Hello,

We build cells that trim pressed steel shells, ovals of up to about 900 x 400 mm, with a fibre laser. We need a six-axis robot arm with its cutting head, 200 a year.

It should reach 1,600 mm from its upright axis to the wrist and swing through 300°. Main joints must do 150°/s and wrist joints 300°/s. The last joint needs 450°, so that a closed rim is cut without unwinding. The flange must carry 20 kg, for heavier heads later. Arm and head together must stay under 300 kg for our lifting gear.

Our pressings stray by up to 12 mm either way. The nozzle must hold its gap all the same, correcting at 130 mm/s, and cut within 0.5 mm of the taught line. Offcuts tip up and get hit: the operator must be able to put the head back without tools. Lines hanging beside the wrist catch on the flanges, so we want none there. There is dust and spatter everywhere. If power fails, the arm must stay where it is.

The arm stands on a steel plinth 400 mm square, tapped M16 on a square of 296 mm. The laser's 8 mm fibre ends in a QBH plug, with a numerical aperture of 0.1. Nitrogen at 15 bar and cooling water at 4 bar come in 6 mm hoses. Our cabinet gives 200 V to each motor and 24 V for brakes.

We aim at a works cost of 24,000 euros, without laser and cabinet. We know you machine and assemble yourselves, and can buy castings, forgings, weldments, extrusions, sheet work, mouldings, gears, heat treatment and electronics nearby.

---

**Carrying 20 kg at full stretch**

The worst static case is the arm held out level with 20 kg on the flange. I set the shoulder 150 mm ahead of the upright axis, with an upper arm of 790. The forearm lies 250 above the elbow axis and is 835 long to the wrist. Reach is 150 + 790 + √(250² + 835²) = 1,812 mm. The offset lets lines enter the forearm from behind, clear of the elbow drive.

With estimated link masses, J2 holds 20 × 1.76 + 5 × 1.69 + 22 × 1.42 + 27 × 0.94 + 43 × 0.40 = 117 kg m, or 1,150 N m. A 12 N m motor through a 125:1 cycloidal reducer gives 1,275 after losses. J3 holds about 410 N m against 479 from a 4 N m motor and 141:1. J1 carries no weight but turns about 190 kg m²; its peak of 2,450 N m reaches 150°/s in 0.2 s. J4 and J5 hold about 22 N m against 50. J6 holds under 8 N m with our own 4 kg tool, against 33.

Cast iron is tempting for the upper arm. At the same 11 mm wall it would add about 33 kg, centred 0.33 m out. J2 would then hold about 1,260 of its 1,275 N m, with next to nothing left for a load that stands out from the flange. So the arm is aluminium A356, as are the elbow, forearm and wrist castings. Below the shoulder, weight costs no holding torque: the base is grey iron and the turret ductile iron.

At 200 a year and this price, sand casting suits these hollow bodies. A block for the upper arm alone would weigh 55 kg and could not be hollowed without a lid. Dies for bodies this size would have too few castings to pay for them. The castings need draft, cores with openings, and 3 mm of stock on milled faces. For the same reason the two big motor covers are vacuum-formed ABS, which asks for 3° of draft and large radii. Cable brackets are laser-cut and bent.

**Steel screws in soft aluminium**

The upper arm is held from one side only. A fork would need a second cheek and bearing, and the reducers' own main bearings already take the tilting load. The joint must then hold by friction. Fifteen M12 at 55 kN give 15 × 55 kN × 0.15 × 59 mm mean radius = 7,300 N m, against a J2 peak of 3,800. This takes class 10.9, which the order must name: 8.8 yields at 54 kN. A bare head has only 111 mm² of seat, which means 495 MPa on a casting that bears about 180. So each group of five screws bears on an 8 mm plate of S355, sunk into the floor, which brings the pressure to about 100 MPa. The elbow end has a steel ring under nine M10, also of class 10.9.

**Keeping the middle open**

Lines that may not hang beside the wrist must go through it, so J1, J4 and J6 are hollow. The J1 motor stands beside the axis and drives a hollow reducer through an 88/26 spur pair, which leaves room for a cable tube of 55 mm bore.

In the wrist, a solid reducer on the J4 axis would block the way. Bought hypoid sets leave the centre free: the J4 pipe has a bore of 62, and the tool flange one of 50. I could put the J5 and J6 motors behind the elbow, but their shafts would then run as tubes through that pipe. Instead they lie along the forearm's right side, under a cast cover. Their 3.4 kg at 0.57 m costs J3 just 19 N m. The wrist hangs from that side too. Two deep cheeks at the forearm's mouth carry it.

All three wrist drives use the same pinion sleeve, taper bearings and 32/42 spur pair. Gear blanks are turned, hobbed and case-hardened with only the bores ground, which saves grinding the flanks.

**Following the sheet**

The arm could correct the height itself, but then some 100 kg of arm has to chase every dent. I give the head a slide of 15 mm each way, on two 9 mm rails with an 8 x 2 ball screw. At 160 mm/s the screw turns at 4,800 rpm, within the 100 W motor's 5,000. The screw's bearing limits the thrust to 230 N, ample for a head under 4 kg: its weight takes 39 N, and 190 N are left to speed it up. The nozzle is one plate of a capacitor with the sheet, and a preamplifier on the head sends the gap out as a frequency.

The fibre's aperture gives a beam of 2 × 75 × 0.1 = 15 mm behind a 75 mm collimator, inside a clear bore of 21. A 150 mm lens focuses it 1 mm under the nozzle. Moving the collimator by 1.5 mm shifts the focus by (150/75)² × 1.5 = 6 mm. The protective window sits in a drawer held by one screw.

Magnets hold the head on four balls. A hit tips it off, a probe reports it, and a wire rope catches it. The head's small bodies are milled or turned from solid, since none repays a casting pattern.

**Lines, assembly and service**

The motor harness rises through J1, loops in cloth sleeves past shoulder and elbow, and twists inside the J4 pipe. The tool has its own harness, plugged in under the elbow cover, with 1,050 mm free to twist; its gas hose has 1,420. Both leave through the flange. The fibre and its two water hoses enter the J4 pipe by a slit grommet. Slit clamps hold them at the forearm's mouth and on the slide, and between the two they hang free.

Assembly runs upward. The J1 reducer is bolted under the turret, which is lowered over the cable tube and bolted from below. Upper arm, elbow and forearm follow. The wrist is built on the bench, where shims set its gear meshes, and four M8 join it to the forearm. Harnesses, grease, covers and zeroing come last. Each arm axis has an engraved zero mark.

**Against the brief**

- Reach: met, 1,812 mm; the full way round a 900 x 400 mm rim is to be tested. Swing: met, 340°, of which the softer J1 stop may take up to 40°. Last joint: met, 540°; the life of the twisting lines is to be tested.
- Speeds: met. The slowest main joint does 175°/s, the wrist 360°/s. J6's motor also turns with J5; both at 300°/s need 4,590 rpm of its 5,000. Flat out together they would exceed it, so the controller must limit them.
- 20 kg: not yet shown. With the load's centre 140 mm out from the flange, J5 is at its full 50 N m, and J2 holds about 1,180 of 1,275 on estimated masses. These must be worked out from the model, and the buyer asked how far out later heads will sit.
- Mass: met by estimate, 254 kg.
- Height: travel and speed met, 15 mm each way at 160 mm/s; how well the gap is held is to be tested.
- Cut within 0.5 mm: to be tested. J1's spur pair has 0.24 mm of play at 88 mm radius; through 36.75:1 that is 0.13 mm at the wrist, on reversal. J5's hypoid play isn't geared down: 0.05 mm at its ring's 50 mm radius shifts the cut by 0.23 mm with J6 at zero, as J5 lies 233 mm up the beam from the nozzle, and by 0.41 mm with J6 at 90°. How much play the shims may leave must be worked out.
- Refitting the head by hand: to be tested.
- No lines beside the wrist: missed for the fibre and water hoses; met for gas and cables, though these loop round the slide beyond the flange. The other three must follow the gas hose through the flange, which takes a wider and gentler way through tool adapter and tool arm: the present one turns up at a radius of about 40 mm, too tight for the fibre. Whether the fibre bears the bend at J5 and the twist has to be tested, and may cost travel at J4 or J5.
- Dust and spatter: IP67 arm motors, shaft seals, bellows and a foam wall in the motor bay; to be tested.
- Power failure: to be tested. Every motor has a brake that falls in without current; at full stretch J2's must hold about 1,150 / 125 = 9 N m, a rating still to be specified.
- Plinth, gas and water: met; the foot is 343 mm square, and the gas line is rated at 20 bar. Cabinet: open; it must also give 5 V for the encoders and 12 V for the preamplifier, which the buyer has yet to agree.
- Cost: not costed; castings and bought parts need quotes first. Sand castings, formed covers, unground flanks and shared wrist parts serve it.

Weak spots to settle before release: with J5 folded beyond 100°, the slide can strike the forearm at some angles of J6, so the controller must bar them, if the buyer confirms that it can. The wrist motors' tapped holes leave 1 mm of metal to the grease; the gear cases' 10 mm floors must be thicker.

The J1 stop I do not accept as it is: its pin holds peak torque, but a run-on at speed bends it, and a bent pin may let the arm past. The pin and the lug it meets must be stouter, with a buffer between them for ½ × 190 × 3.4² = 1,100 J, the full load at 195°/s, plus what the motor's rotor and its push add, in a fault up to J2's 3,800 N m; the buffer may take the 20° of swing we have to spare at each end.

Still open, and not yet in the model that follows:

- The new way for fibre and water: holds up release.
- The softer J1 stop: holds up release too.
- Thicker floors in the gear cases: these hold up release as well.

design.py (build123d, millimetres) builds the pieces and their assembly, and ends with product, the parts list, where each made piece names the folder of its shop programs. Its other words: bodies: what moves as one, the first standing still; joins: how the copies of a body hold; joints: a tree, each at 0 in the pose drawn; stops: copies that meet at the end of a range; loops: pins that close a linkage; couples: gears, screws, belts and cables; order: each copy with the way it comes from, and how far; show: about six seconds of the product at work; stands: false if it is held, hung or bolted down; mounted: what a wall, door or bench holds; slings: cloth or cord fast to two bodies; yearly: how many are made in a year; spec: the ratings, loads, sizes and flows of such a product; drives: what moves each axis; tools: tool points with their payload; harnesses: wires and cables with their ends, holds and runs, cut to length. Part 1 of 5:

FILE: design.py
"""Six-axis hollow-wrist robot arm with a fibre-laser cutting head on a height slide."""
import math
from collections import namedtuple
from contextlib import contextmanager

from build123d import *


# ---------------------------------------------------------------- Axes and pose
J2_X, J2_Z, UPPER_ARM, J4_Z, J5_X, FLANGE_X = 150, 525, 790, 250, 835, 100
ARM_LEAN, FOREARM_DIP, WRIST_LIFT, TOOL_ANGLE = 37.5, 42.5, 10, 30
BEAM_X, STROKE = 256, 15

# ---------------------------------------------------------------- Shop standards
STOCK = 3  # machining allowance on castings
LEAD_IN = 0.5
EDGE_BREAK, SHEET_BREAK = 0.5, 0.3  # on the open edges of castings, and of sheet that is too long to tumble
SLIP, WIDE_SLIP = 0.04, 0.15  # taken off a pilot or spigot, in a bored and in a circled seat
PRESS = 0.015  # taken off a bearing's seat; a shoulder takes the load
CUP_OVERSIZE = 0.04  # a drawn cup is made over size, and its seat closes it
NIP = 0.1  # a clamped bearing ring stands so far proud of its seat
SHIM = 0.5  # picked from 0.3 to 0.7 at assembly, to set the contact and backlash of a bevel or hypoid mesh
DIAMOND_LAND, DIAMOND_PLAY = 0.25, 0.02  # a diamond pin's lands, as a share of its diameter, and what comes off across them
DIAMOND_PRESS = {3: 0.01, 5: 0.02, 8: 0.02}  # its shank is ground p6, a press fit in the H7 hole
REAMING, SCRIBE = 0.2, 0.4  # left for the reamer; depth of an engraved line
GLANDS = {1.5: (2, 1.2), 2: (2.7, 1.6)}  # width and depth for each O-ring cord: 20 % squeeze
Thread = namedtuple("Thread", "pitch clearance head key counterbore")  # ISO 4762 screws, ISO 273 holes
METRIC = {3: Thread(0.5, 3.4, 5.5, 2.5, 6.5), 4: Thread(0.7, 4.5, 7, 3, 8), 5: Thread(0.8, 5.5, 8.5, 4, 10),
          6: Thread(1, 6.6, 10, 5, 11), 8: Thread(1.25, 9, 13, 6, 15), 10: Thread(1.5, 11, 16, 8, 18),
          12: Thread(1.75, 13.5, 18, 10, 20), 16: Thread(2, 18, 24, 14, 33)}


def polar(radius, angles, at=(0, 0)):
    return [(at[0] + radius * math.cos(math.radians(a)), at[1] + radius * math.sin(math.radians(a))) for a in angles]


def circle_of(count, diameter, first=0, at=(0, 0)):
    return polar(diameter / 2, [first + 360 * k / count for k in range(count)], at)


def grid(us, vs):
    return [(u, v) for u in us for v in vs]


def shifted(points, at):
    return [(u + at[0], v + at[1], *rest) for u, v, *rest in points]


# ---------------------------------------------------------------- Bought drives
Servo = namedtuple("Servo", "frame length flange pilot pilot_h bolt_circle bolt shaft shaft_l key end_screw")
LARGE = Servo(130, 215, 12, 110, 4, 145, 8, 24, 44, 8, 8)  # 2.5 kW, J1 and J2
MEDIUM = Servo(90, 180, 10, 80, 3, 100, 6, 16, 35, 5, 6)  # 1 kW, J3
SMALL = Servo(60, 125, 6, 50, 3, 70, 4, 14, 30, 5, 5)  # 400 W, J4 to J6
TINY = Servo(40, 95, 5, 30, 2.5, 46, 3, 8, 25, 0, 0)  # 100 W, slide
KEYWAY = {3: 1.4, 5: 2.3, 8: 3.3}  # DIN 6885: depth in the hub for each key width
KEYWAY_PLAY = {5: 0.07, 8: 0.09}  # D10, so that a hardened hub slides over its motor's key; the end screw clamps it on the shoulder
END_WASHERS = {5: (5.3, 18, 2.5), 8: (8.4, 32, 4)}  # bore, outside and thickness; they bridge the shaft's end, and pass the end screw's force to the hub
Reducer = namedtuple("Reducer", "flange flange_h body body_h bolt_circle bolts bolt output input_l draw_screw")
J2_RV = Reducer(238, 22, 182, 74, 214, 16, 10, 160, 152, 110)  # RV-160N class
J3_RV = Reducer(170, 20, 125, 45, 150, 16, 6, 112, 112, 80)  # 500 N m class
J1_RATIO, J2_RATIO, J3_RATIO, J4_RATIO, J5_RATIO, J6_RATIO = 36.75, 125.21, 141, 50, 50, 35

# ---------------------------------------------------------------- Base
FOOT, FOOT_H, ANCHOR_PITCH = 343, 22, 296
ANCHOR_SEAT_Z, ANCHOR_L = FOOT_H - 2, 40  # the bolts reach 20 into the cell's steel floor plate
BASE_H, BASE_TOP_R, BASE_WALL, BASE_DECK = 232, 160, 14, 24
CARRIER_Z, CARRIER_D, CARRIER_SEAT_Z = 236, 176, 206
ANCHORS = grid((-ANCHOR_PITCH / 2, ANCHOR_PITCH / 2), (-ANCHOR_PITCH / 2, ANCHOR_PITCH / 2))
CARRIER_BOLTS = circle_of(9, 142, 20)
PANEL_X, PANEL_T, EARTH_BOLT_AT = -139, 4, (-94, 66)
PANEL_SCREWS = grid((-94, 94), (48, 122, 196))
Socket = namedtuple("Socket", "at lying screw_pitch")
SOCKETS = {"Power socket": Socket((-20, 88), True, 103), "Panel socket": Socket((66, 88), False, 70)}  # bulkhead housings of size 16B and, for the signals, 6B
BATTERY_AT, BATTERY_SCREWS = (-42, 152), [(-35, 0), (35, 0)]
BACKUP_AT, BACKUP_SIZE, BACKUP_HOLES = (58, 156), (44, 64), grid((-17, 17), (-27, 27))
BASE_BRACKET_SCREWS = [(5, 140), (5, 160)]
J1_STOP_R, J1_STOP_Z, J1_STOP_SIZE, J1_STOP_LUG = 145, 233, (22, 64), 20  # lug and pin meet half a degree past the range
J1_STOP_SCREWS, J1_STOP_SEAT, BASE_PAD_Z = grid((J1_STOP_R,), (-21, 21)), 6.5, 238
J1_PIN_AT, J1_PIN_D, J1_PIN_SUNK, J1_PIN_OUT = (-J1_STOP_R, 0), 28, 40, 50
TUBE_D, TUBE_BORE, TUBE_FLANGE, TUBE_TOP = 65, 55, 90, 368

# ---------------------------------------------------------------- Turret
DECK_R, DECK_Z, DECK_TOP, MOTOR_PAD_Z = 128, 300, 356, 366
J1_CASE_D, J1_PILOT, J1_CASE_FLANGE = 254, 199, 35
DECK_BOLTS = [p for p in circle_of(16, 233) if abs(p[0]) > 1]  # the reducer's 14 holes; the pinion stands over one of its two gaps
TRANSPORT_SCREWS = polar(116.5, (276, 286))  # for the shipping bracket
J1_MODULE, J1_WHEEL_TEETH, J1_PINION_TEETH = 2, 88, 26
J1_MOTOR_AT = (0, J1_MODULE * (J1_WHEEL_TEETH + J1_PINION_TEETH) / 2)
J1_WHEEL_Z, J1_WHEEL_W, J1_WHEEL_BORE, J1_WHEEL_BOLTS, J1_BEARING_Z = 323, 16, 85, circle_of(6, 100), 343
DRUM_R, J2_CASE_Y, J2_MOTOR_Y = 125, -100, 30
TURRET_PLATE_SCREWS = polar(108, (-35, 18, 150), (J2_X, J2_Z))
TURRET_BRACKET_ANGLE, TURRET_BRACKET_SCREWS = 228, polar(92, (212, 230))
DECK_TIE_AT = (107, 48)
ZERO_X = -18
ZERO_PLATE_SCREWS = circle_of(2, 16, 0, (ZERO_X, 310))
EYE_ANGLE, EYE_Y, REAR_EYE_AT = 62, -22, (-124, 16)
HOOD_WALL, HOOD_DRAFT, PLATE_T, THIN_T, STANDOFF = 2.5, 3, 3, 2, (5, 7.1, 8)
TURRET_HOOD = [(-92, 322), (160, 322), (274, 478), (274, 562), (226, 614), (-66, 614), (-92, 500)]
TURRET_HOOD_DEPTH = 238

# ---------------------------------------------------------------- Upper arm
ARM_INNER_Y, ARM_OUTER_Y, ARM_SEAT_Y = -125, -205, -130
HUB_R, ARM_HALF, ARM_TOP_R, ARM_WALL = 127, 82, 88, 11
HUB_FLOOR_Y, HUB_RIBS, HUB_BOSS_H = -157, (-30, 90, 210), 10
J2_GROUPS = {a: polar(64, (a - 30, a - 10, a + 10, a + 30)) + polar(39, (a,)) for a in (30, 150, 270)}
J2_BOLTS = [p for bolts in J2_GROUPS.values() for p in bolts]
# Steel plates lie flush in the floor under the heads, and spread 55 kN of each M12 and 38 kN of each M10 to about 100 MPa on the casting
CLAMP_T, CLAMP_RIM, CLAMP_PLAY, J3_CLAMP = 8, 14, 0.4, (56, 108)
J3_BOLTS = [p for a in (90, 210, 330) for p in polar(43, (a - 28, a, a + 28))]
HUB_PLUGS, J3_LUG_AT = [(0, 0), *polar(62, HUB_RIBS[::2])], (0, 678)
CORE_HOLES, CORE_HOLE_D = [(0, z) for z in (300, 450, 600)], 42
BUFFER_AT = polar(188, (94,))[0]  # meets each lug of the turret one degree past the range
SPARE_BUFFER_AT, ARM_EARTH_AT = (32, 248), (10, 345)
DUCT_FOOT_Y, DUCT_H, DUCT_T = -208, 34, 3
DUCT_SCREWS, DUCT_SPARE_HOLES = grid((-45, 45), (220, 644)), grid((-45, 45), (242, 622))
DUCT_TIES, TONGUE_TIE = (128, 155, 268, 596, 714, 742), 822

# ---------------------------------------------------------------- Elbow
ELBOW_DRUM_R, J3_CASE_Y, J3_MOTOR_Y, NECK_Y = 86, -102, -10, -85
J4_FLATS, J4_BACK_X, J4_FRONT_X, J4_CAP_T = 202, 66, 214, 12
CHEEK_Y, J4_TOP_Z, J4_TOP_HOLES = -100, J4_Z + J4_FLATS / 2 + 4, grid((80, 154), (-24, 24))  # two pads for the user's own equipment
J4_TRACK, TRACK_LEAD_IN = (100, 14), (0.8, 2.5)
J4_BEARING, J4_PROUD = (76.2, 145.79, 15.87), 3  # XU 060111; the cap is centred on what stands proud of the seat
J4_SEAT_X, FOREARM_X = J4_FRONT_X - J4_BEARING[2], J4_FRONT_X + J4_TRACK[1]
J4_INNER_BOLTS, J4_OUTER_BOLTS = circle_of(8, 89, 22.5), circle_of(8, 133, 22.5)
J4_WALL_X, J4_WALL_SCREWS = 140, circle_of(4, 152, 45)
J4_BACK_SCREWS = circle_of(8, 194, 22.5)
J4_PAD_Z, J4_RING_L, J4_PINION_AT = 149, 28, (161.5, 35)
J4_CASE_SCREWS, J4_CASE_DOWELS = [(128, 14), (195, 14), (124, 82), (199, 82)], [(126, 62), (197, 40)]
J4_CABLE_AT = (92, 52)
ELBOW_PLATE_SCREWS = polar(73, (90, 180, 270))
ELBOW_HOOD = [(-100, -66), (-62, -106), (125, -106), (244, -56), (244, 102), (-66, 102), (-100, 62)]
ELBOW_HOOD_DEPTH, ELBOW_BOSSES = 198, grid((-60, 12), (118,))
HOOD_LAP = 2  # the panel over the J4 motor laps the rest of the elbow cover, and is formed in one with it
ELBOW_BRACKET_SCREWS, ELBOW_TIE_AT = [(170, 68), (142, 48)], (30, 17)

# ---------------------------------------------------------------- Forearm and wrist
FOREARM_HALF, FOREARM_RIGHT, FOREARM_LEFT, FOREARM_ROUND, ROOT_R = 80, -128, 56, 70, 66
SPLIT_Y, CASE_X, WRIST_X, FOREARM_WALL = -24, 570, 623, 7
CASE_H, CASE_FLOOR = WRIST_X - CASE_X, 10
COVER_SCREWS, COVER_REAR_SCREWS = grid((360, 426, 493, 559), (-71, 71)), grid((327,), (-38, 38))
MOUTH_CLAMP_AT, MOUTH_FLOOR_Y, MOUTH_HALF = (606, 0), -4, 44
BAY_GLAND_AT, BAY_GLAND_H, BAY_SEAL_T = (356, 36), 14, 15  # they close the bay of the J5 and J6 motors
WRIST_BUNDLE, TOOL_BUNDLE = 10, 11.5  # as gland and bush squeeze them
CLAMP_SCREWS, LINE_PORT_D, GAS_UNION_AT = grid((0,), (-21, 21)), 48, (-6, -66)  # the way of the fibre and the water hoses
CASE_BOLTS, CASE_BOLT_Y = grid((583, 609), (-68, 68)), 8
PAD_Z, PAD_HOLES = FOREARM_HALF + 3, grid((483, 571), (-17, -3))  # for the user's own equipment
WRIST_DOWELS, CASE_DOWELS = grid((596,), (-52, 52)), grid((-34,), (-52, 52))
CASE_SCREWS, CASE_OUTLETS = [(-60, 70), (-60, -70), (-44, 0), (-120, 6)], [(-103, 30), (-105, -22)]
SPUR_MODULE, SPUR_PINION_TEETH, SPUR_WHEEL_TEETH = 1, 32, 42
SPUR_CENTRES = SPUR_MODULE * (SPUR_PINION_TEETH + SPUR_WHEEL_TEETH) / 2
J5_PINION_AT, J6_PINION_AT = (-95.5, 30), (-97.5, -22)
J5_MESH, J6_MESH, J4_MESH = 3, -15, 90  # direction from each hypoid pinion to its motor
J5_MOTOR_AT, J6_MOTOR_AT, J4_MOTOR_AT = (polar(SPUR_CENTRES, (a,), at)[0] for a, at in
                                         ((J5_MESH, J5_PINION_AT), (J6_MESH, J6_PINION_AT), (J4_MESH, J4_PINION_AT)))
SLEEVE_D, SLEEVE_L, SLEEVE_TAIL, SLEEVE_FLANGE, SLEEVE_SCREW_CIRCLE = 40, 30, 10, 4, 52
J4_EAR, J5_EAR, J6_EAR = 90, 88, 21  # direction of the first of each sleeve's three ears
TAPER_BEARING, NEEDLE_BEARING, NEEDLE_DEPTH = (15, 35, 11.75), (18, 24, 12), 160  # 30202 and HK 1812
CONE_W, CUP_W, CONE_ABUTMENT = 11, 10, 21  # ISO 355 widths B and C of the 30202, and the hub or shoulder that bears on its cone
WRIST_INNER_Y, J5_BEARING_Y, J5_BEARING, J5_CHAMBER = -60, -67, (80, 96, 8), 104  # RA 8008
RETAINER_D, RETAINER_SCREWS = 134, circle_of(8, 120, 22.5)
J5_HUB_Y, J5_HUB_D, J5_HUB_SCREWS, J5_RING_SCREWS = -52, 108, circle_of(12, 96)[1:], circle_of(8, 62)  # no hub screw stands over the J6 bore
J5_HUB_DOWEL = circle_of(1, 96, 255)  # clocks the wrist body on the hub's pilot
LID_Y, LID_SLANT, LID_H, GASKET_T, GASKET_SQUEEZE = -100, 17, 20, 2, 0.3
LID_SCREWS, LID_PLUG_AT = [(4, 60), (4, -60), (55, 42), (55, -42), (-68, 29), (-68, -29), (-76, 0)], (-10, 40)
J6_RING_X, J6_RING_D, J6_BORE, J6_RECESS = 68, 112, 50, 3
J6_OUTER_SCREWS, J6_INNER_SCREWS, TOOL_SCREWS = circle_of(8, 101, 22.5), circle_of(8, 67), circle_of(8, 67, 15)
TOOL_DOWEL = circle_of(1, 67, 29)  # clocks the tool and carries its torque
MITRE_TEETH, MITRE_R = 40, 40  # module 2
SERRATION_PRESS = 0.03  # the cross shaft is so much larger than its seat in the J6 ring gear, and bears on both flanks

# ---------------------------------------------------------------- Tool
NECK_L, NECK_D, NECK_FLANGE, SPIGOT_D, SPIGOT_L, TOOL_ARM_W = 51, 38, 6, 32, 3, 50
NECK_SCREWS, NECK_DOWEL, TOOL_CABLE_AT = grid((-17, 17), (-20, 20)), [(0, 22)], (107, 0)
SLIDE_BACK, SLIDE_FRONT, SLIDE_W, SLIDE_BOTTOM, SLIDE_TOP, SLIDE_MOTOR_Z = 135, 177, 56, -80, 42, 108
BALL_SCREW_AT, BALL_SCREW_LEAD = ((SLIDE_BACK + SLIDE_FRONT) / 2, 0), 2
SLIDE_SCREWS, SLIDE_TIE_AT, SLIDE_GREASE_AT = grid((-19, 19), (-69, 9)), (0, 27), (163, -19)
END_COVER_SCREWS = shifted(grid((-12, 12), (-23, 23)), BALL_SCREW_AT)
BRACKET_SCREWS, BRACKET_SEAT_Z = shifted(grid((-15.5, 15.5), (-23, 23)), BALL_SCREW_AT), SLIDE_TOP + 5
RAIL_Y, RAIL_Z, RAIL_HOLES, BLOCK_Z = 22, -10, (-40, -20, 0, 20, 40), -14  # MGN9H
BLOCK_HOLES = grid((-7.5, 7.5), (-8, 8))
CARRIAGE_X, SEAT_X, MOUNT_X = 187, 197, 214
SKIRT_X, RAIL_TOP_X, CARRIAGE_HALF, CARRIAGE_ENDS = SLIDE_FRONT + 0.5, SLIDE_FRONT + 6.5, 35, (-44, 17)
FRAME_T, FRAME_SCREW_X, FRAME_SCREW_DROP = 1, 191.5, 7  # the end frames of the bellows
FRAME_SCREWS = grid((FRAME_SCREW_X,), (CARRIAGE_ENDS[0] + FRAME_SCREW_DROP, CARRIAGE_ENDS[1] - FRAME_SCREW_DROP))
BELLOWS_TOP, BELLOWS_SCREWS, LOWER_BELLOWS_X, FOLD, BELLOWS_WALL = 70, grid((-14, 14), (81,)), 191, 4.5, 1.5
SEAT_SCREWS, SEAT_BALLS, SEAT_MAGNETS = grid((-8, 8), (-31, 8)), grid((-20, 20), (-24, 40)), [(0, -14), (0, 31)]
MAGNET_D, MAGNET_H, MAGNET_SUNK = 25, 7, 6.6  # the balls bear, and the magnets stay 0.2 apart
SWITCH_SCREWS, EARTH_AT, HEAD_TIE_AT, SEAT_TOP_SCREW = [(205, 16), (205, 27)], [(148, -36), (202, -28)], (203, 38), [(202, -14)]
PROBE_Z, PROBE_SIZE, SEAT_SCREW_X, ROPE_EYES = 8.5, (8, 5), SEAT_X + 6, [(205, 20), (224, 0)]
HEAD_W, HEAD_BOTTOM, HEAD_TOP, BEAM_BORE, BARREL_D = 44, -33, 54, 21, 48
HEAD_SCREWS, AMP_SCREWS = grid((-6, 6), (3, 14)), [(0, 1), (0, 15)]
WATER_PORTS, GAS_Z, GAS_ANGLE = [(-15, -7), (15, -7)], -92, -50
BARREL_TOP, SOCKET_TOP, CAP_TOP, BARREL_BOTTOM, COLLAR_Z, CONE_TIP, NOZZLE_TIP = 97, 128, 140, -82, -106, -172, -188
# The fibre ends 72 above the flat of the f 75 lens, and the f 150 lens focuses 1 under the nozzle; 1.5 of the collimator's travel moves the focus by 6
LENS_D, LENS_EDGE, COLLIMATOR_Z, FOCUSING_Z, FIBRE_Z = 25, 3, 33, -41, 105
CELL_D, CELL_L, CELL_SHOULDER, CELL_GROOVE, CENTRING = 29, 19, 7, 3.5, 1
DIAL_Z, DIAL_THROW, DIAL_SHANK = COLLIMATOR_Z + CELL_SHOULDER - CELL_GROOVE, 1.5, (10, 7)
DIAL_SCREWS, CENTRING_ANGLES = grid((-12.7, 12.7), (DIAL_Z,)), (45, 135, 225, 315)
BARREL_SCREWS, CONE_SCREWS, CONE_DOWELS = polar(20, (60, 120, 240, 300)), polar(20, (22.5, 157.5, 202.5, 337.5)), circle_of(2, 40)
DRAWER_W, DRAWER_H = 29, 17
AMP_FLOOR, AMP_FRONT, AMP_Z, AMP_SIZE, AMP_CABLE_AT = 34, 52, 8.5, (48, 52), (41, 0)
AMP_LID_SCREWS, PREAMP_SIZE, PREAMP_HOLES = grid((-20, 20), (-22, 22)), (38, 26), [(-15, 0), (15, 0)]
BOARD_T = 1.6


# ================================================================ Sketching and feature tools
Feature = namedtuple("Feature", "kind side sizes")
FEATURES = []  # the features of the pieces built so far, in order


def feature(kind, side=None, **sizes):
    FEATURES.append(Feature(kind, side, sizes))


def aim(frame, *direction):
    return (frame * Pos(*direction)).position - frame.position


class Side:
    """A face of a piece: the way it looks and its level. Points on it take the piece's two other coordinates."""

    def __init__(self, way, level=0, frame=Location()):
        axes = {"X": (1, 0, 0), "Y": (0, 1, 0), "Z": (0, 0, 1)}
        self.way, self.level, self.frame, self.sign = way, level, frame, int(way[0] + "1")
        along = aim(frame, *axes.pop(way[1]))
        self.u, self.v = (aim(frame, *a) for a in axes.values())
        self.origin, self.normal = frame.position + along * level, along * self.sign
        self.plane = Plane(self.origin, x_dir=self.u, z_dir=self.u.cross(self.v))

    def up(self, height):
        return Side(self.way, self.level + self.sign * height, self.frame)

    def point(self, u=0, v=0):
        return self.origin + self.u * u + self.v * v

    def at(self, u=0, v=0):
        return Plane(self.point(u, v), x_dir=self.u, z_dir=self.normal).location


# An outline is a belt drawn anticlockwise round circles (u, v, radius); a negative radius is an inside corner.
def disc(diameter, at=(0, 0)):
    return [(*at, diameter / 2)]


def corners(points, radius=0):
    """The outline of an anticlockwise polygon; a third number on a point is that corner's own radius."""
    outline = []
    for a, b, c in zip([points[-1], *points], points, [*points[1:], points[0]]):
        come, go = math.atan2(b[1] - a[1], b[0] - a[0]), math.atan2(c[1] - b[1], c[0] - b[0])
        turn = (go - come + math.pi) % math.tau - math.pi
        r = math.copysign(b[2] if len(b) > 2 else radius, turn)
        outline.append((*polar(r / math.cos(turn / 2), (math.degrees(come + turn / 2) + 90,), b)[0], r))
    return outline


def oblong(u0, u1, v0, v1, radius=0):
    return corners([(u0, v0), (u1, v0), (u1, v1), (u0, v1)], radius)


def centred(width, height, radius=0, at=(0, 0)):
    return oblong(at[0] - width / 2, at[0] + width / 2, at[1] - height / 2, at[1] + height / 2, radius)


def octagon(flats, radius, at=(0, 0)):
    return corners(circle_of(8, flats / math.cos(math.pi / 8), 22.5, at), radius)


def inset(outline, by):
    return [(u, v, r - by) for u, v, r in outline]


def belt(outline):
    """Start, middle and end of the arc on each circle."""
    normals = [math.degrees(math.atan2(b[1] - a[1], b[0] - a[0]) - math.acos((a[2] - b[2]) / math.dist(a[:2], b[:2])))
               for a, b in zip(outline, [*outline[1:], outline[0]])]
    arcs = []
    for (u, v, r), come, go in zip(outline, [normals[-1], *normals], normals):
        sweep = (go - come) % 360 - 360 * (r < 0)
        arcs.append(polar(r, (come, come + sweep / 2, go), (u, v)))
    return arcs


def sketch(side, outline):
    if len(outline) == 1:
        return side.plane * Pos(*outline[0][:2]) * Face(Wire.make_circle(outline[0][2]))
    arcs, edges = belt(outline), []
    for arc, following in zip(arcs, [*arcs[1:], arcs[0]]):
        if math.dist(arc[0], arc[2]) > 1e-6:
            edges.append(Edge.make_three_point_arc(*arc))
        edges.append(Edge.make_line(arc[2], following[0]))
    return side.plane * Face(Wire(edges))


def prism(side, outline, height):
    return Solid.extrude(sketch(side, outline), side.normal * height)


def lofted(sections):
    """A solid through (side, outline) sections."""
    return Solid.make_loft([sketch(side, outline).outer_wire() for side, outline in sections], ruled=True)


def drafted(side, outline, above, below=0, draft=1.5, edge=0):
    """A cast body that tapers away from its parting, with its far edges rounded."""
    heights = [h for h in (-below, above) if h]
    body = lofted([(side.up(h), inset(outline, abs(h) * math.tan(math.radians(draft)))) for h in sorted([0, *heights])])
    rims = [e for f in body.faces() for e in f.edges() for h in heights if abs((f.center() - side.origin).dot(side.normal) - h) < 1e-3]
    return body.fillet(edge, rims) if edge else body


def chamfered(profile):
    """(diameter, z, chamfer) corners as (radius, z) points."""
    points, out = [Vector(p[0] / 2, p[1]) for p in profile], []
    for k, (corner, given) in enumerate(zip(points, profile)):
        cut = [corner + (other - corner).normalized() * given[2] for other in (points[k - 1], points[(k + 1) % len(points)])] if len(given) > 2 else [corner]
        out += [(p.X, p.Y) for p in cut]
    return out


def half_section(profile):
    return Face(Wire.make_polygon([(r, 0, z) for r, z in chamfered(profile)]))


def spun(profile):
    return Solid.revolve(half_section(profile), 360, Axis.Z)


def ring(bore, outside, z0, z1):
    return spun([(bore, z0), (outside, z0), (outside, z1), (bore, z1)])


def cut(*solids):
    add(list(solids), mode=Mode.SUBTRACT)


def turned(profile):
    revolve(half_section(profile), Axis.Z)
    feature("turned", profile=chamfered(profile))


def grooved(mouth, root, z0, z1):
    cut(ring(*sorted((root, mouth + math.copysign(0.2, mouth - root))), z0, z1))
    feature("groove", mouth=mouth, root=root, z0=z0, z1=z1)


def screw_cut(thread, relief=2.5):
    """A fine thread from its free end, with the relief groove behind it."""
    start, end = thread["from"][2], thread["to"][2]
    grooved(thread["d"], thread["d"] + (-1.6 if thread["male"] else 0.5), *sorted((end, end + math.copysign(relief, end - start))))
    feature("thread", d=thread["d"], pitch=thread["pitch"], male=thread["male"], start=start, end=end)


def billet(side, outline, depth):
    extrude(sketch(side, outline), depth, dir=-side.normal)
    feature("billet", side, outline=outline, depth=depth)


def cored(part, *cores):
    """Ends the shape of a casting: what stands so far is the pattern, and the cores are taken out of it."""
    pattern = part.part
    for core in cores:
        cut(core)
    feature("casting", pattern=pattern, cores=cores, raw=part.part)


def faced(side, outline, stock=STOCK + 1):
    """Mills away all that stands above the side within the outline."""
    extrude(sketch(side, outline), stock, dir=side.normal, mode=Mode.SUBTRACT)
    feature("pocket", side.up(stock), outline=outline, depth=stock, island=None)


def edges_round(part, faces):
    """The edges where these faces meet the rest of the piece."""
    own = set(faces.edges())
    return [edge for edge in (part.faces() - faces).edges() if edge in own]


def swept_chamfer(side, run, outward):
    """What a chamfer mill takes off along a run of edges."""
    across = (run % 0).cross(side.normal)
    across *= math.copysign(1, across.dot(outward))
    wedge = Wire.make_polygon([run @ 0 + (across * u + side.normal * v) * EDGE_BREAK for u, v in ((-2, 1), (1, -2), (1, 1))])
    return Solid.sweep(Face(wedge), run)


def edges_broken(part, side, *openings, swept=False):
    """Chamfers the rim of a milled side where it falls away square, and the mouths of the cored openings in it.
    A swept chamfer leaves out small blends, and edges that run out into the face beside them."""
    height = lambda shape: (shape.center() - side.origin).dot(side.normal)
    rims = [face.outer_wire() for face in part.faces().filter_by(GeomType.PLANE) if abs(height(face)) < 1e-3 and face.normal_at().dot(side.normal) > 0.999]
    flanks = {edge: face for face in part.faces() if height(face) < -1e-3 for edge in face.edges()}
    square = [edge for rim in rims for edge in rim.edges() if edge in flanks and flanks[edge].normal_at(edge @ 0.5).dot(side.normal) < 0.7]
    if swept:
        beside = lambda edge, t: edge @ t + (flanks[edge].normal_at(edge @ t) - side.normal) * 4 * EDGE_BREAK
        square = [edge for edge in square if edge.length > 12 and not any(part.solid().is_inside(beside(edge, t)) for t in (0.2, 0.8))]
        for run in Wire.combine(square):
            first = min(square, key=lambda edge: edge.distance_to(run @ 0))
            cut(swept_chamfer(side, run, flanks[first].normal_at(run @ 0)))
    else:
        chamfer(square, EDGE_BREAK)
    for outline in openings:
        cut(lofted([(side, inset(outline, -EDGE_BREAK)), (side.up(-2 * EDGE_BREAK), inset(outline, EDGE_BREAK))]))
    mouths = [sketch(side, outline).outer_wire() for outline in openings]
    feature("rim", side, wires=rims + mouths, broken=square + mouths, size=EDGE_BREAK)


def pocket(side, outline, depth, island=None):
    extrude(sketch(side, outline) - sketch(side, island) if island else sketch(side, outline), depth, dir=-side.normal, mode=Mode.SUBTRACT)
    feature("pocket", side, outline=outline, depth=depth, island=island)


def bored(side, at, d, depth, lead_in=LEAD_IN):
    """An H7 seat with a lead-in."""
    mouth = [(d, -lead_in), (d + 2 * lead_in, 0)] if lead_in else [(d, 0)]
    cut(side.at(*at) * spun([(0, -depth), (d, -depth), *mouth, (0, 0)]))
    feature("bore", side, at=at, d=d, depth=depth, lead_in=lead_in)


def sealed_bore(side, at, d, depth, cord):
    """A pilot's seat, with the gland of an O-ring for its lead-in."""
    width, gland = GLANDS[cord]
    bored(side, at, d + 2 * width, gland, 0)
    bored(side.up(-gland), at, d, depth - gland, 0)


def drilled(side, points, d, depth, sink=0):
    mouth = [(d, (d - sink) / 2), (sink, 0)] if sink else [(d, 0)]
    hole = spun([(0, -depth - d / 2 * math.tan(math.radians(20))), (d, -depth), *mouth, (0, 0)])
    cut(*(side.at(*p) * hole for p in points))
    feature("hole", side, points=points, d=d, depth=depth, sink=sink)


def spot_faced(side, points, d, above):
    """Flat seats at the side's level, sunk through what stands above it."""
    cut(*(prism(side, disc(d, p), above) for p in points))
    feature("spot", side.up(above), points=points, d=d, depth=above)


def recessed(side, lines, width, above):
    """Flat seats like spot faces, each open to the side at the first point of its line."""
    cut(*(prism(side, [(*p, width / 2) for p in line], above) for line in lines))
    feature("slot", side.up(above), lines=lines, d=width, depth=above)


def bolt_holes(side, points, m, depth, sunk=0):
    """Clearance holes; the heads bear on the side, which may lie sunk in a counterbore."""
    if sunk:
        spot_faced(side, points, METRIC[m].counterbore, sunk)
    drilled(side, points, METRIC[m].clearance, depth)


def tapped(side, points, m, depth, pitch=None, countersink=None):
    pitch = pitch or METRIC[m].pitch
    drill, drill_depth = m - pitch, depth + 2 * pitch
    mouth = [(m, (m - countersink) / 2), (countersink, 0)] if countersink else [(m, 0)]
    hole = spun([(0, -drill_depth - drill / 2 * math.tan(math.radians(20))), (drill, -drill_depth), (drill, -depth), (m, -depth), *mouth, (0, 0)])
    cut(*(side.at(*p) * hole for p in points))
    feature("tap", side, points=points, m=m, pitch=pitch, d=drill, depth=drill_depth, thread_depth=depth, countersink=countersink)


def reamed(side, points, d, depth):
    """H7 holes for dowels and small bearings."""
    drill, drill_depth = d - REAMING, depth + 1
    hole = spun([(0, -drill_depth - drill / 2 * math.tan(math.radians(20))), (drill, -drill_depth), (drill, -depth), (d, -depth), (d, 0), (0, 0)])
    cut(*(side.at(*p) * hole for p in points))
    feature("ream", side, points=points, d=drill, depth=drill_depth, size=d, ream_depth=depth)


def scribed(side, lines, depth=SCRIBE):
    """Engraved lines of 90 degree section."""
    for line in lines:
        cut(lofted([(side.up(h), [(*p, depth + h + 0.02) for p in line]) for h in (-depth, 0.5)]))
    feature("scribe", side, lines=lines, depth=depth)


def grease_port(side, at, wall=0, above=0):
    """A seat for a DIN 908 M10x1 plug, and the way on through a thick wall."""
    if above:
        spot_faced(side, [at], 18, above)
    tapped(side, [at], 10, 12, pitch=1)
    if wall:
        drilled(side, [at], 6, wall)


def taper_port(side, at, wall):
    """The thread for a DIN 906 M10x1 plug, which needs no seat, and the way on through the wall."""
    tapped(side, [at], 10, 9, pitch=1)
    drilled(side, [at], 6, wall)


def sheet(frame, outline, t):
    """The face of a sheet piece that stays flat, on the frame's XY plane."""
    extrude(sketch(Side("+Z", 0, frame), outline), t, dir=aim(frame, 0, 0, 1))
    feature("sheet", Side("+Z", 0, frame), outline=outline, t=t)


def folded(frame, a, b, t, legs):
    """Frames at the start of each bend and each leg of a flange on the edge a-b: X runs along the leg, Z through the sheet."""
    at, frames = frame * Pos(*a) * Rot(0, 0, math.degrees(math.atan2(b[1] - a[1], b[0] - a[0])) - 90), []
    for angle, length in legs:
        pivot = Pos(0, 0, 2 * t if angle > 0 else -t)
        leg = at * pivot * Rot(0, -angle, 0) * pivot.inverse()
        frames.append((at, leg))
        at = leg * Pos(length, 0, 0)
    return frames


def flange(frame, a, b, t, *legs):
    """Bends (angle, length) legs from the edge a-b, with an inside radius of one thickness."""
    width, frames = math.dist(a, b), folded(frame, a, b, t, legs)
    for (angle, length), (bend, leg) in zip(legs, frames):
        axis = Axis((bend * Pos(0, 0, 2 * t if angle > 0 else -t)).position, aim(bend, 0, -angle, 0))
        revolve(sketch(Side("+X", 0, bend), oblong(0, width, 0, t)), axis, abs(angle))
        add(prism(Side("+Z", 0, leg), oblong(0, length, 0, width), t))
    feature("flange", a=a, b=b, legs=legs, frames=[leg for _, leg in frames])


def brushed(part, t):
    """Breaks the cut edges of a sheet piece on both its sides."""
    cut_faces = part.faces().filter_by(lambda face: 2 * face.area / face.outer_wire().length < t)
    chamfer(edges_round(part, cut_faces), SHEET_BREAK)
    feature("brush")


def pierced(frame, t, outlines):
    cut(*(prism(Side("+Z", 0, frame), outline, t) for outline in outlines))
    feature("pierce", Side("+Z", 0, frame), outlines=outlines)


def make_shim(outline, bore, screws, m):
    with BuildPart() as shim:
        sheet(Location(), outline, SHIM)
        pierced(Location(), SHIM, [disc(bore + 0.4), *(disc(METRIC[m].clearance, at) for at in screws)])
    return shim.part


def tooth_gap(module, teeth, backlash, steps=4):
    """One flank of a 20 degree involute gap that is centred on +X, from root to beyond the tip, as (radius, angle)."""
    pitch_r, pressure = module * teeth / 2, math.radians(20)
    base_r, root_r = pitch_r * math.cos(pressure), pitch_r - 1.25 * module
    first = max(base_r, root_r)
    radii = [first + (pitch_r + 1.1 * module - first) * k / steps for k in range(steps + 1)]
    involute = lambda a: math.tan(a) - a
    half = (math.pi * module / 2 + backlash) / (2 * pitch_r) - involute(pressure)
    flank = [(r, math.degrees(half + involute(math.acos(base_r / r)))) for r in radii]
    return (root_r, flank[0][1]), flank


def toothed(module, teeth, z0, z1):
    """Spur teeth, with a tooth on +X."""
    backlash = 0.06 * module
    root, flank = tooth_gap(module, teeth, backlash)
    left, right = ([Vector(*polar(r, (way * a,))[0], z0) for r, a in (root, *flank)] for way in (1, -1))
    edges = [Edge.make_spline(left[1:]), Edge.make_spline(right[1:]), Edge.make_line(left[-1], right[-1]), Edge.make_line(left[0], right[0])]
    edges += [Edge.make_line(*points[:2]) for points in (left, right) if root != flank[0]]
    gap = Solid.extrude(Face(Wire(edges)), (0, 0, z1 - z0))
    cut(*(Rot(0, 0, 360 * (k + 0.5) / teeth) * gap for k in range(teeth)))
    feature("teeth", module=module, teeth=teeth, z0=z0, z1=z1, backlash=backlash)


def keyway(bore, width, z0, z1):
    way = width + KEYWAY_PLAY.get(width, 0)
    cut(prism(Side("+Z", z0), oblong(0, bore / 2 + KEYWAY[width], -way / 2, way / 2), z1 - z0))
    feature("keyway", width=way, to=bore / 2 + KEYWAY[width], z0=z0, z1=z1)


def key(shaft, width, z0, z1):
    add(prism(Side("+Z", z0), oblong(shaft / 2 - 1.5, shaft / 2 + KEYWAY[width] - 0.3, 0.02 - width / 2, width / 2 - 0.02), z1 - z0))


def thread(d, pitch, z0, z1, male):
    return {"male": male, "d": d, "pitch": pitch, "from": [0, 0, z0], "to": [0, 0, z1]}


def nuts(side, points, m, depth):
    """The tapped holes of a bought unit."""
    return [{"male": False, "d": m, "pitch": METRIC[m].pitch, "from": list(side.point(*p)), "to": list(side.up(-depth).point(*p))} for p in points]


def tap_all(threads):
    ends = [(t["d"], Vector(t["from"]), Vector(t["to"])) for t in threads if not t["male"]]
    cut(*(Solid.make_cylinder(d / 2, (b - a).length + 1, Plane(a, z_dir=b - a)) for d, a, b in ends))


def motor_bolts(servo, at=(0, 0)):
    return circle_of(2 if servo is TINY else 4, servo.bolt_circle, 45, at)


# ================================================================ Base
def base_section(z, wall=0):
    """Octagonal on the floor, round at the top, flat at the back."""
    half, r = FOOT / 2 - 0.5, BASE_TOP_R - 4
    floor = corners([(half, -63), (half, 63), (63, half), (-58, half), (PANEL_X + 1, 120, 30), (PANEL_X + 1, -120, 30), (-58, -half), (63, -half)], 110)
    top = [(4, -2, r), (4, 2, r), (2, 4, r), (-2, 4, r), (PANEL_X + 25, 98, 20), (PANEL_X + 25, -98, 20), (-2, -4, r), (2, -4, r)]
    return Side("+Z", z), inset([[a + (b - a) * z / BASE_H for a, b in zip(low, high)] for low, high in zip(floor, top)], wall)


def make_base():
    floor, back, seat, pads = Side("+Z", -STOCK), Side("-X", PANEL_X), Side("+Z", CARRIER_Z + 3), Side("+Z", BASE_PAD_Z)
    with BuildPart() as base:
        add(lofted([base_section(-STOCK), base_section(BASE_H)]))
        fillet(base.edges().group_by(Axis.Z)[-1], 6)
        foot = drafted(floor, oblong(56, FOOT / 2, 56, FOOT / 2, 14), FOOT_H + STOCK, draft=3, edge=3)
        add([Rot(0, 0, turn) * foot for turn in (0, 90, 180, 270)])
        add(drafted(Side("+Z", BASE_H - 2), disc(CARRIER_D + 24), 9 + STOCK, draft=5))
        panel_pad = prism(back, oblong(-103, 103, 36, 208, 10), -11)
        add(panel_pad.chamfer(EDGE_BREAK, None, panel_pad.edges().group_by(Axis.X)[0]))
        add(drafted(pads.up(-14), corners([(122, -46), (152, -46), (158, -20), (158, 20), (152, 46), (122, 46)], 6), 14, draft=3))
        add(drafted(pads.up(-8), centred(24, 24, 5, (ZERO_X, -138)), 8 + STOCK, draft=5))
        room = lofted([base_section(-30, BASE_WALL), base_section(BASE_H - BASE_DECK, BASE_WALL)])
        room = room.fillet(5, room.edges().group_by(Axis.Z)[-1]) - drafted(Side("-Z", BASE_H - 20), [(0, 0, 90), (J1_STOP_R, 0, 30)], 9, draft=10)
        cored(base, room + prism(back.up(35), oblong(-86, 86, 48, 192, 6), -70) + prism(Side("+Z", 190), disc(62), 85))
        faced(Side("-Z", 0), centred(FOOT + 80, FOOT + 80, 35))
        edges_broken(base, Side("-Z", 0), base_section(0, BASE_WALL)[1])
        faced(seat, disc(CARRIER_D + 60))
        edges_broken(base, seat)
        bored(seat, (0, 0), CARRIER_D, 3)
        bored(Side("+Z", CARRIER_Z), (0, 0), TUBE_FLANGE, 5)
        drilled(Side("+Z", CARRIER_Z), CARRIER_BOLTS, METRIC[12].clearance, 36)
        spot_faced(Side("-Z", CARRIER_SEAT_Z), CARRIER_BOLTS, 24, 4)
        bolt_holes(Side("+Z", ANCHOR_SEAT_Z), ANCHORS, 16, FOOT_H, sunk=3)
        pocket(pads, centred(70, J1_STOP_SIZE[1], 6.5, (J1_STOP_R, 0)), BASE_PAD_Z - J1_STOP_Z)  # its walls take the blow on the stop
        tapped(Side("+Z", J1_STOP_Z), J1_STOP_SCREWS, 8, 16)
        faced(pads, centred(40, 40, 6.5, (ZERO_X, -138)))
        scribed(pads, [grid((ZERO_X,), (-128, -148))])  # J1 zero, under the turret's pointer
        tapped(back, PANEL_SCREWS, 5, 10)
        tapped(back, [EARTH_BOLT_AT], 8, 14)
    return base.part


def make_j1_stop():
    (length, width), lug, foot, top = J1_STOP_SIZE, J1_STOP_LUG / 2, J1_STOP_Z + 15, J1_STOP_Z + 31
    half = (width - WIDE_SLIP) / 2
    with BuildPart() as stop:
        billet(Side("+X", J1_STOP_R + length / 2), corners([(-half, J1_STOP_Z), (half, J1_STOP_Z), (half, foot - 3), (lug, foot - 3, 4.5), (lug, top), (-lug, top),
                                                           (-lug, foot - 3, 4.5), (-half, foot - 3)], 1), length)
        bolt_holes(Side("+Z", J1_STOP_Z + J1_STOP_SEAT), J1_STOP_SCREWS, 8, J1_STOP_SEAT + 1, sunk=foot - J1_STOP_Z - J1_STOP_SEAT)
    return stop.part


PANEL = Plane((PANEL_X - PANEL_T, 0, 0), x_dir=(0, 1, 0), z_dir=(1, 0, 0)).location


def socket_screws(socket):
    return grid(*((-16, 16), (-socket.screw_pitch / 2, socket.screw_pitch / 2))[::-1 if socket.lying else 1])


def socket_outline(socket, width, beyond_screws, radius):
    return centred(*(width, socket.screw_pitch + beyond_screws)[::-1 if socket.lying else 1], radius)


def make_connector_panel():
    outside = Side("-X", PANEL_X - PANEL_T)
    with BuildPart() as panel:
        sheet(PANEL, oblong(-102, 102, 38, 206, 8), PANEL_T)
        pierced(PANEL, PANEL_T, [*(shifted(socket_outline(s, 36, -16, 3), s.at) for s in SOCKETS.values()), centred(58, 58, 4, BATTERY_AT), disc(METRIC[8].clearance, EARTH_BOLT_AT),
                                 *(disc(METRIC[5].clearance, at) for at in PANEL_SCREWS + BASE_BRACKET_SCREWS)])
        tapped(outside, [p for s in SOCKETS.values() for p in shifted(socket_screws(s), s.at)] + shifted(BATTERY_SCREWS, BATTERY_AT), 4, 6)
        tapped(outside, shifted(BACKUP_HOLES, BACKUP_AT), 3, 6)
    return panel.part


def make_base_cable_bracket():  # holds the harnesses on the J1 axis
    web, root = Plane((0, 22, 0), x_dir=(1, 0, 0), z_dir=(0, -1, 0)).location, PANEL_X + 2 * PLATE_T
    with BuildPart() as bracket:
        sheet(web, corners([(root, 130), (34, 130, 6), (34, 170, 6), (root, 170)]), PLATE_T)
        flange(web, (root, 170), (root, 130), PLATE_T, (90, 20))
        pierced(web, PLATE_T, [centred(4, 9, 1, (x, 150)) for x in (-13, 13)])
        pierced(PANEL * Pos(0, 0, PANEL_T), PLATE_T, [disc(STANDOFF[1], at) for at in BASE_BRACKET_SCREWS])
    return bracket.part


def make_cable_tube():
    length, flange_d = TUBE_TOP - CARRIER_Z, TUBE_FLANGE - SLIP
    with BuildPart() as tube:
        turned([(TUBE_BORE, -5, 1.5), (flange_d, -5, LEAD_IN), (flange_d, 0), (TUBE_D, 0), (TUBE_D, length, 1), (TUBE_BORE, length, 0.8)])
    return tube.part


def make_board(size, holes):
    with BuildPart() as board:
        with BuildSketch():
            Rectangle(*size)
            with Locations(*holes):
                Circle(1.6, mode=Mode.SUBTRACT)
        extrude(amount=BOARD_T)
    return board.part


# ================================================================ Turret
EYE_SEAT = Side("+Z", J2_Z + 108)
EYE_AT = (polar(DRUM_R + 6, (EYE_ANGLE,), (J2_X, J2_Z))[0][0], EYE_Y)
ZERO_SEAT = Side("-Y", -DECK_R)
J1_INLET, J1_OUTLET = (Side("+Z", DECK_TOP), (-72, 12)), (Side("+Y", 183), (0, 313))  # for grease
J1_VENT = (Side("+X", DECK_R + 1, Rot(0, 0, 236)), (0, 320))

def make_turret():
    under, pad, deck = Side("-Z", DECK_Z), Side("+Z", MOTOR_PAD_Z), Side("+Z", DECK_TOP)
    right, left, middle, sole = Side("-Y", J2_CASE_Y), Side("+Y", J2_MOTOR_Y), Side("-Y", 0), Side("+Z", DECK_Z - STOCK)
    j2 = (J2_X, J2_Z)
    with BuildPart() as turret:
        add(drafted(sole, disc(2 * DECK_R + 2), DECK_TOP - DECK_Z + STOCK + 1, edge=3))
        add(drafted(sole, corners([(-50, -50, 48), (50, -50, 48), (50, 30), (71, 48), (71, 185), (-71, 185), (-71, 48), (-50, 30)], 14), MOTOR_PAD_Z - DECK_Z + 2 * STOCK))
        add(drafted(middle, disc(2 * DRUM_R + 4, j2), STOCK - J2_CASE_Y, J2_MOTOR_Y + STOCK))
        add(drafted(middle, corners([(62, 303), (146, 303), (270, 474), (150, 560), (62, 470)], 10), 96, J2_MOTOR_Y - 1, edge=4))
        add(drafted(Side("-Y", -62), corners([(-36, 340), (100, 340), (100, 530), (30, 530), (-3, 470), (-3, 438), (-28, 420)], 6), 35, edge=3))
        add(drafted(Side("-Y", -70), corners([(-44, 335), (-14, 335), (-14, 405), (1, 416), (1, 459), (-10, 459), (-20, 452), (-20, 436), (-37, 424)], 5), 50, edge=3))  # rear J2 stop
        add(drafted(Side("-Y", -56), corners([(110, 306), (197, 306), (197, 361), (230, 420), (110, 420)], 7), 56, edge=4))  # front J2 stop
        add(drafted(sole, corners([(-169, -22), (-100, -38), (-100, 52), (-169, 28)], 9), DECK_TOP - DECK_Z + STOCK + 1, edge=3))
        cut(*(drafted(deck, disc(20, at), 3, draft=-10) for at in TRANSPORT_SCREWS))
        add(prism(ZERO_SEAT.up(STOCK), oblong(-36, 0, DECK_Z + 1, 320, 3), -14))
        add(drafted(middle, centred(30, 30, 4, (EYE_AT[0], EYE_SEAT.level - 11)), 15 - EYE_Y, 4, edge=2))
        j2_chamber = prism(right.up(40), disc(J2_RV.body - 2 * STOCK, j2), -152) + prism(left.up(40), disc(LARGE.pilot - 10, j2), -70)
        j1_chamber = (prism(under.up(40), disc(186), -82) + prism(pad.up(40), disc(70), -80)
                      + prism(pad.up(40), disc(62, J1_MOTOR_AT), -100))
        cable_way = drafted(Side("-Y", 70), corners([(40, 367), (160, 367), (168, 392), (40, 448)], 9), 128, edge=4)
        cored(turret, j2_chamber, j1_chamber, cable_way)
        faced(under, oblong(-200, 170, -170, 230, 35))
        edges_broken(turret, under)
        sealed_bore(under, (0, 0), J1_PILOT, 11, 2)
        bored(Side("-Z", J1_BEARING_Z - 1), (0, 0), 100 + SLIP, 11)  # bearing 6816 slides in, wet with retaining compound
        bored(Side("-Z", J1_BEARING_Z + 10), (0, 0), 93, 2, 0)
        bored(Side("-Z", J1_BEARING_Z + 12), (0, 0), 80, 8)  # lip seal 65 x 80 x 8
        faced(pad, oblong(-90, 90, 48.5, 200, 14))
        edges_broken(turret, pad)
        sealed_bore(pad, J1_MOTOR_AT, LARGE.pilot, LARGE.pilot_h + 1, 1.5)
        tapped(pad, motor_bolts(LARGE, J1_MOTOR_AT), LARGE.bolt, 16)
        tapped(under, DECK_BOLTS, 10, 23)
        bored(under, J1_PIN_AT, J1_PIN_D, J1_PIN_SUNK)
        bolt_holes(deck.up(-8), [J1_PIN_AT], 8, 9, sunk=10)
        grease_port(*J1_INLET, wall=17, above=3)
        grease_port(*J1_OUTLET, wall=41, above=3)
        taper_port(*J1_VENT, 38)
        spot_faced(deck, [REAR_EYE_AT], 26, 3)
        tapped(deck, [REAR_EYE_AT], 10, 20)
        tapped(deck, TRANSPORT_SCREWS, 10, 18)
        tapped(deck.up(1), [DECK_TIE_AT], 5, 9)
        tapped(deck.up(1), TURRET_BRACKET_SCREWS, 6, 10)
        spot_faced(EYE_SEAT, [EYE_AT], 42, 18)
        tapped(EYE_SEAT, [EYE_AT], 10, 20)
        faced(right, disc(2 * DRUM_R + 6, j2), 14)
        edges_broken(turret, right)
        sealed_bore(right, j2, J2_RV.body, J2_RV.body_h + 2, 2)
        tapped(right, circle_of(J2_RV.bolts, J2_RV.bolt_circle, 0, j2), J2_RV.bolt, 22)
        scribed(right, [grid((J2_X + DRUM_R - 5, J2_X + DRUM_R + 2), (J2_Z,))], 0.8)  # J2 zero
        faced(left, disc(2 * DRUM_R + 12, j2))
        edges_broken(turret, left)
        sealed_bore(left, j2, LARGE.pilot, LARGE.pilot_h + 1, 1.5)
        tapped(left, motor_bolts(LARGE, j2), LARGE.bolt, 22)
        tapped(left, TURRET_PLATE_SCREWS, 6, 12)
        faced(ZERO_SEAT, oblong(-48, 12, DECK_Z - 12, 322, 11))
        tapped(ZERO_SEAT, ZERO_PLATE_SCREWS, 4, 8)
    return turret.part


def make_j1_stop_pin():  # holds the drive's peak torque; a run-on at speed bends it, and it is replaced
    d = J1_PIN_D - SLIP
    with BuildPart() as pin:
        turned([(0, -J1_PIN_OUT), (d, -J1_PIN_OUT, 1), (d, J1_PIN_SUNK, 1), (0, J1_PIN_SUNK)])
        tapped(Side("+Z", J1_PIN_SUNK), [(0, 0)], 8, 15)
    return pin.part


def make_j1_wheel():
    tip = J1_MODULE * (J1_WHEEL_TEETH + 2)
    with BuildPart() as wheel:
        turned([(J1_WHEEL_BORE, 0, LEAD_IN), (tip, 0, LEAD_IN), (tip, J1_WHEEL_W, LEAD_IN), (152, J1_WHEEL_W), (146, J1_WHEEL_W - 7), (J1_WHEEL_BORE, J1_WHEEL_W - 7, LEAD_IN)])
        bolt_holes(Side("+Z", J1_WHEEL_W - 7), J1_WHEEL_BOLTS, 6, 10)
        toothed(J1_MODULE, J1_WHEEL_TEETH, 0, J1_WHEEL_W)
    return wheel.part


def make_spur_gear(module, teeth, width, bore, key_w, hub, length):
    """The hub stands on z = 0 against the shaft's shoulder; the teeth are at the far end."""
    tip = module * (teeth + 2)
    with BuildPart() as gear:
        turned([(bore, 0, 0.3), (hub, 0, 0.3), (hub, length - width), (tip, length - width, 0.3), (tip, length, 0.3), (bore, length, 0.3)])
        keyway(bore, key_w, 0, length)
        toothed(module, teeth, length - width, length)
    return gear.part


def make_j1_pinion():
    return make_spur_gear(J1_MODULE, J1_PINION_TEETH, 20, LARGE.shaft, LARGE.key, 40, LARGE.shaft_l - LARGE.pilot_h - 0.5)


def make_motor_pinion():
    return make_spur_gear(SPUR_MODULE, SPUR_PINION_TEETH, 12, SMALL.shaft, SMALL.key, 24, SMALL.shaft_l - SMALL.pilot_h - 0.5)


def make_spur_wheel():
    return make_spur_gear(SPUR_MODULE, SPUR_WHEEL_TEETH, 11, 10, 3, CONE_ABUTMENT, 24)


def hood(rim_y, outline, depth, facets, dimple, panel=None, wall=0, skirt=-PLATE_T - 0.3):
    """The drafted body of a motor cover; facets are (point, outward normal) of the planes that bevel it, and within the panel it stands proud."""
    slope = math.tan(math.radians(HOOD_DRAFT))
    walls = [((a[0], rim_y, a[1]), Vector(b[1] - a[1], 0, a[0] - b[0]).normalized() + Vector(0, slope, 0))
             for a, b in zip(outline, [*outline[1:], outline[0]])]
    body = prism(Side("+Y", rim_y - skirt), centred(2000, 2000), depth - wall + skirt)
    for point, normal in walls + facets:
        body = body.split(Plane(point, z_dir=normal).offset(-wall), keep=Keep.BOTTOM)
    body = body.fillet(16 - wall, [e for e in body.edges() if e.center().Y > rim_y + 2 * PLATE_T])
    if panel:
        proud, border = hood(rim_y, outline, depth, facets, dimple, None, wall - HOOD_LAP, skirt), drafted(Side("+Y", rim_y - 10), inset(panel, wall), depth + 20, draft=HOOD_DRAFT)
        lap = (proud & border).solid()
        body += lap.fillet(HOOD_WALL + 1 - wall, [e for e in new_edges(proud, border, combined=lap) if e.center().Y > rim_y + 2 * PLATE_T])
    return body - Side("+Y", rim_y + depth - wall).at(*dimple) * spun([(0, -1), (10, -1), (22, 1), (0, 1)])


TURRET_COVER = (J2_MOTOR_Y, TURRET_HOOD, TURRET_HOOD_DEPTH, [((268, 140, 500), (5, 2, 0)), ((0, 228, 603), (0, 1, 1))], (50, 460))
ELBOW_COVER = (J3_MOTOR_Y, ELBOW_HOOD, ELBOW_HOOD_DEPTH, [((238, 112, 0), (3, 4, 0))], (0, 0), oblong(76, 300, -48, 160, 18))
OPTION_SEAT, OPTION_PORTS = Side("+Y", J3_MOTOR_Y + ELBOW_HOOD_DEPTH + HOOD_LAP), {"Connector cap": (24, (108, 50)), "Air port cap": (12, (108, 6))}
TAB_W, TAB_L = 28, 20


def hood_tab(outline, edge, share):
    """The root a-b of a tab that lies against one wall of a motor cover."""
    a, b = Vector(*outline[edge]), Vector(*outline[(edge + 1) % len(outline)])
    along = (b - a).normalized()
    middle = a + (b - a) * share + Vector(-along.Y, along.X) * (HOOD_WALL + 2 * PLATE_T + 2 * PLATE_T * math.tan(math.radians(HOOD_DRAFT)) + 0.03)
    return [tuple(middle + along * way * TAB_W / 2)[:2] for way in (-1, 1)]


TURRET_TABS = [hood_tab(TURRET_HOOD, 1, 0.72), hood_tab(TURRET_HOOD, 2, 0.6), hood_tab(TURRET_HOOD, 4, 0.56), hood_tab(TURRET_HOOD, 4, 0.85)]
ELBOW_TABS = [hood_tab(ELBOW_HOOD, 1, 0.2), hood_tab(ELBOW_HOOD, 1, 0.85), hood_tab(ELBOW_HOOD, 6, 0.5)]
TAB_LEG = (-90 - HOOD_DRAFT, TAB_L)


def plate_frame(rim_y):
    return Plane((0, rim_y + PLATE_T, 0), x_dir=(1, 0, 0), z_dir=(0, -1, 0)).location


def tab_seats(rim_y, tabs):
    """The outer face of each tab, with its origin at the screw."""
    return [Side("+Z", PLATE_T, folded(plate_frame(rim_y), *tab, PLATE_T, [TAB_LEG])[0][1] * Pos(TAB_L / 2 + 1, TAB_W / 2)) for tab in tabs]


def with_tab(tab):
    """A tab's root as points of its plate's outline, standing 5 proud of it."""
    (u0, v0), (u1, v1) = tab
    du, dv = 5 * (v0 - v1) / TAB_W, 5 * (u1 - u0) / TAB_W
    return [(u0 + du, v0 + dv, 0), (u0, v0, 0), (u1, v1, 0), (u1 + du, v1 + dv, 0)]


def make_cover_plate(rim_y, points, tabs, holes, long=False):
    with BuildPart() as plate:
        sheet(plate_frame(rim_y), corners(points, 5), PLATE_T)
        for tab in tabs:
            flange(plate_frame(rim_y), *tab, PLATE_T, TAB_LEG)
        if long:
            brushed(plate, PLATE_T)
        pierced(plate_frame(rim_y), PLATE_T, holes)
        for seat in tab_seats(rim_y, tabs):
            pierced(seat.frame, PLATE_T, [disc(STANDOFF[1])])
    return plate.part


def make_turret_cover_plate():
    low, front, middle, top = map(with_tab, TURRET_TABS)
    points = [(208, 440), *low, (264, 484), *front, (264, 560), (222, 608), (100, 608), *middle, (20, 608), *top, (-60, 606), (-84, 500), (-84, 468),
              (78, 468), (78, 595), (222, 595), (222, 458)]
    return make_cover_plate(J2_MOTOR_Y, points, TURRET_TABS, [disc(METRIC[6].clearance, at) for at in TURRET_PLATE_SCREWS], long=True)


def make_elbow_cover_plate():
    first, second, back = map(with_tab, ELBOW_TABS)
    points = [(-90, -60), (-58, -94), *first, *second, (112, -40), (68, 60), (68, 132), (-66, 132), (-116, 72), (-88, 40), *back]
    holes = [centred(MEDIUM.frame + 4, MEDIUM.frame + 4, 4), *(disc(METRIC[6].clearance, at) for at in ELBOW_PLATE_SCREWS), *(disc(STANDOFF[1], at) for at in ELBOW_BOSSES)]
    return make_cover_plate(J3_MOTOR_Y, points, ELBOW_TABS, holes)


def make_motor_hood(shape, tabs, notch_side, notch, notch_depth, ports=()):
    with BuildPart() as cover:
        add(hood(*shape))
        cut(hood(*shape, wall=HOOD_WALL, skirt=2))
        feature("formed", shape=shape, raw=cover.part)
        pocket(notch_side, notch, notch_depth)
        for seat in tab_seats(shape[0], tabs):
            bolt_holes(seat.up(HOOD_WALL + 0.5), [(0, 0)], 5, 5)
        for d, at in ports:
            drilled(OPTION_SEAT, [at], d, 2 * HOOD_WALL + 0.2 * d)
    return cover.part


def make_turret_cover():
    notch = corners([(-110, 10), (142, 10), (128, 62), (76, 116), (76, 190), (-76, 190), (-76, 116), (-110, 92)], 8)
    return make_motor_hood(TURRET_COVER, TURRET_TABS, Side("-Z", TURRET_HOOD[0][1]), notch, 48)


def make_elbow_cover():
    return make_motor_hood(ELBOW_COVER, ELBOW_TABS, Side("+Z", ELBOW_HOOD[4][1] + HOOD_LAP), oblong(68, 212, -30, 112, 8), 14, OPTION_PORTS.values())


TURRET_BRACKET = Pos(0, 0, DECK_TOP + 1) * Rot(0, 0, TURRET_BRACKET_ANGLE)
TURRET_BRACKET_EDGE, TURRET_BRACKET_LEG = ((136, -4), (136, 64)), (-45, 26)
TURRET_BRACKET_SHELF = folded(TURRET_BRACKET, *TURRET_BRACKET_EDGE, PLATE_T, [TURRET_BRACKET_LEG])[0][1]


def make_turret_cable_bracket():
    with BuildPart() as bracket:
        sheet(TURRET_BRACKET, corners([(80, -36, 5), (112, -36, 8), (131, -18, 5), (131, -4), *TURRET_BRACKET_EDGE, (126, 64, 3), (126, 48, 3), (114, 38, 5), (80, 6, 5)]), PLATE_T)
        flange(TURRET_BRACKET, *TURRET_BRACKET_EDGE, PLATE_T, TURRET_BRACKET_LEG)
        pierced(TURRET_BRACKET, PLATE_T, [disc(METRIC[6].clearance, tuple((TURRET_BRACKET.inverse() * Pos(*at)).position)[:2]) for at in TURRET_BRACKET_SCREWS])
        pierced(TURRET_BRACKET_SHELF, PLATE_T, [centred(9, 4, 1, (16, v)) for v in (22, 46)])
    return bracket.part


def make_zero_plate():
    frame = ZERO_SEAT.plane.location
    edge = [(0.5, BASE_PAD_Z + 2, 0), (4, BASE_PAD_Z + 10), (4, 278), (16, 278), (16, 318)]  # the pointer reaches down to the line on the base
    with BuildPart() as plate:
        sheet(frame, corners(shifted(edge + [(-u, *rest) for u, *rest in reversed(edge)], (ZERO_X, 0)), 2), THIN_T)
        pierced(frame, THIN_T, [disc(METRIC[4].clearance, at) for at in ZERO_PLATE_SCREWS])
    return plate.part
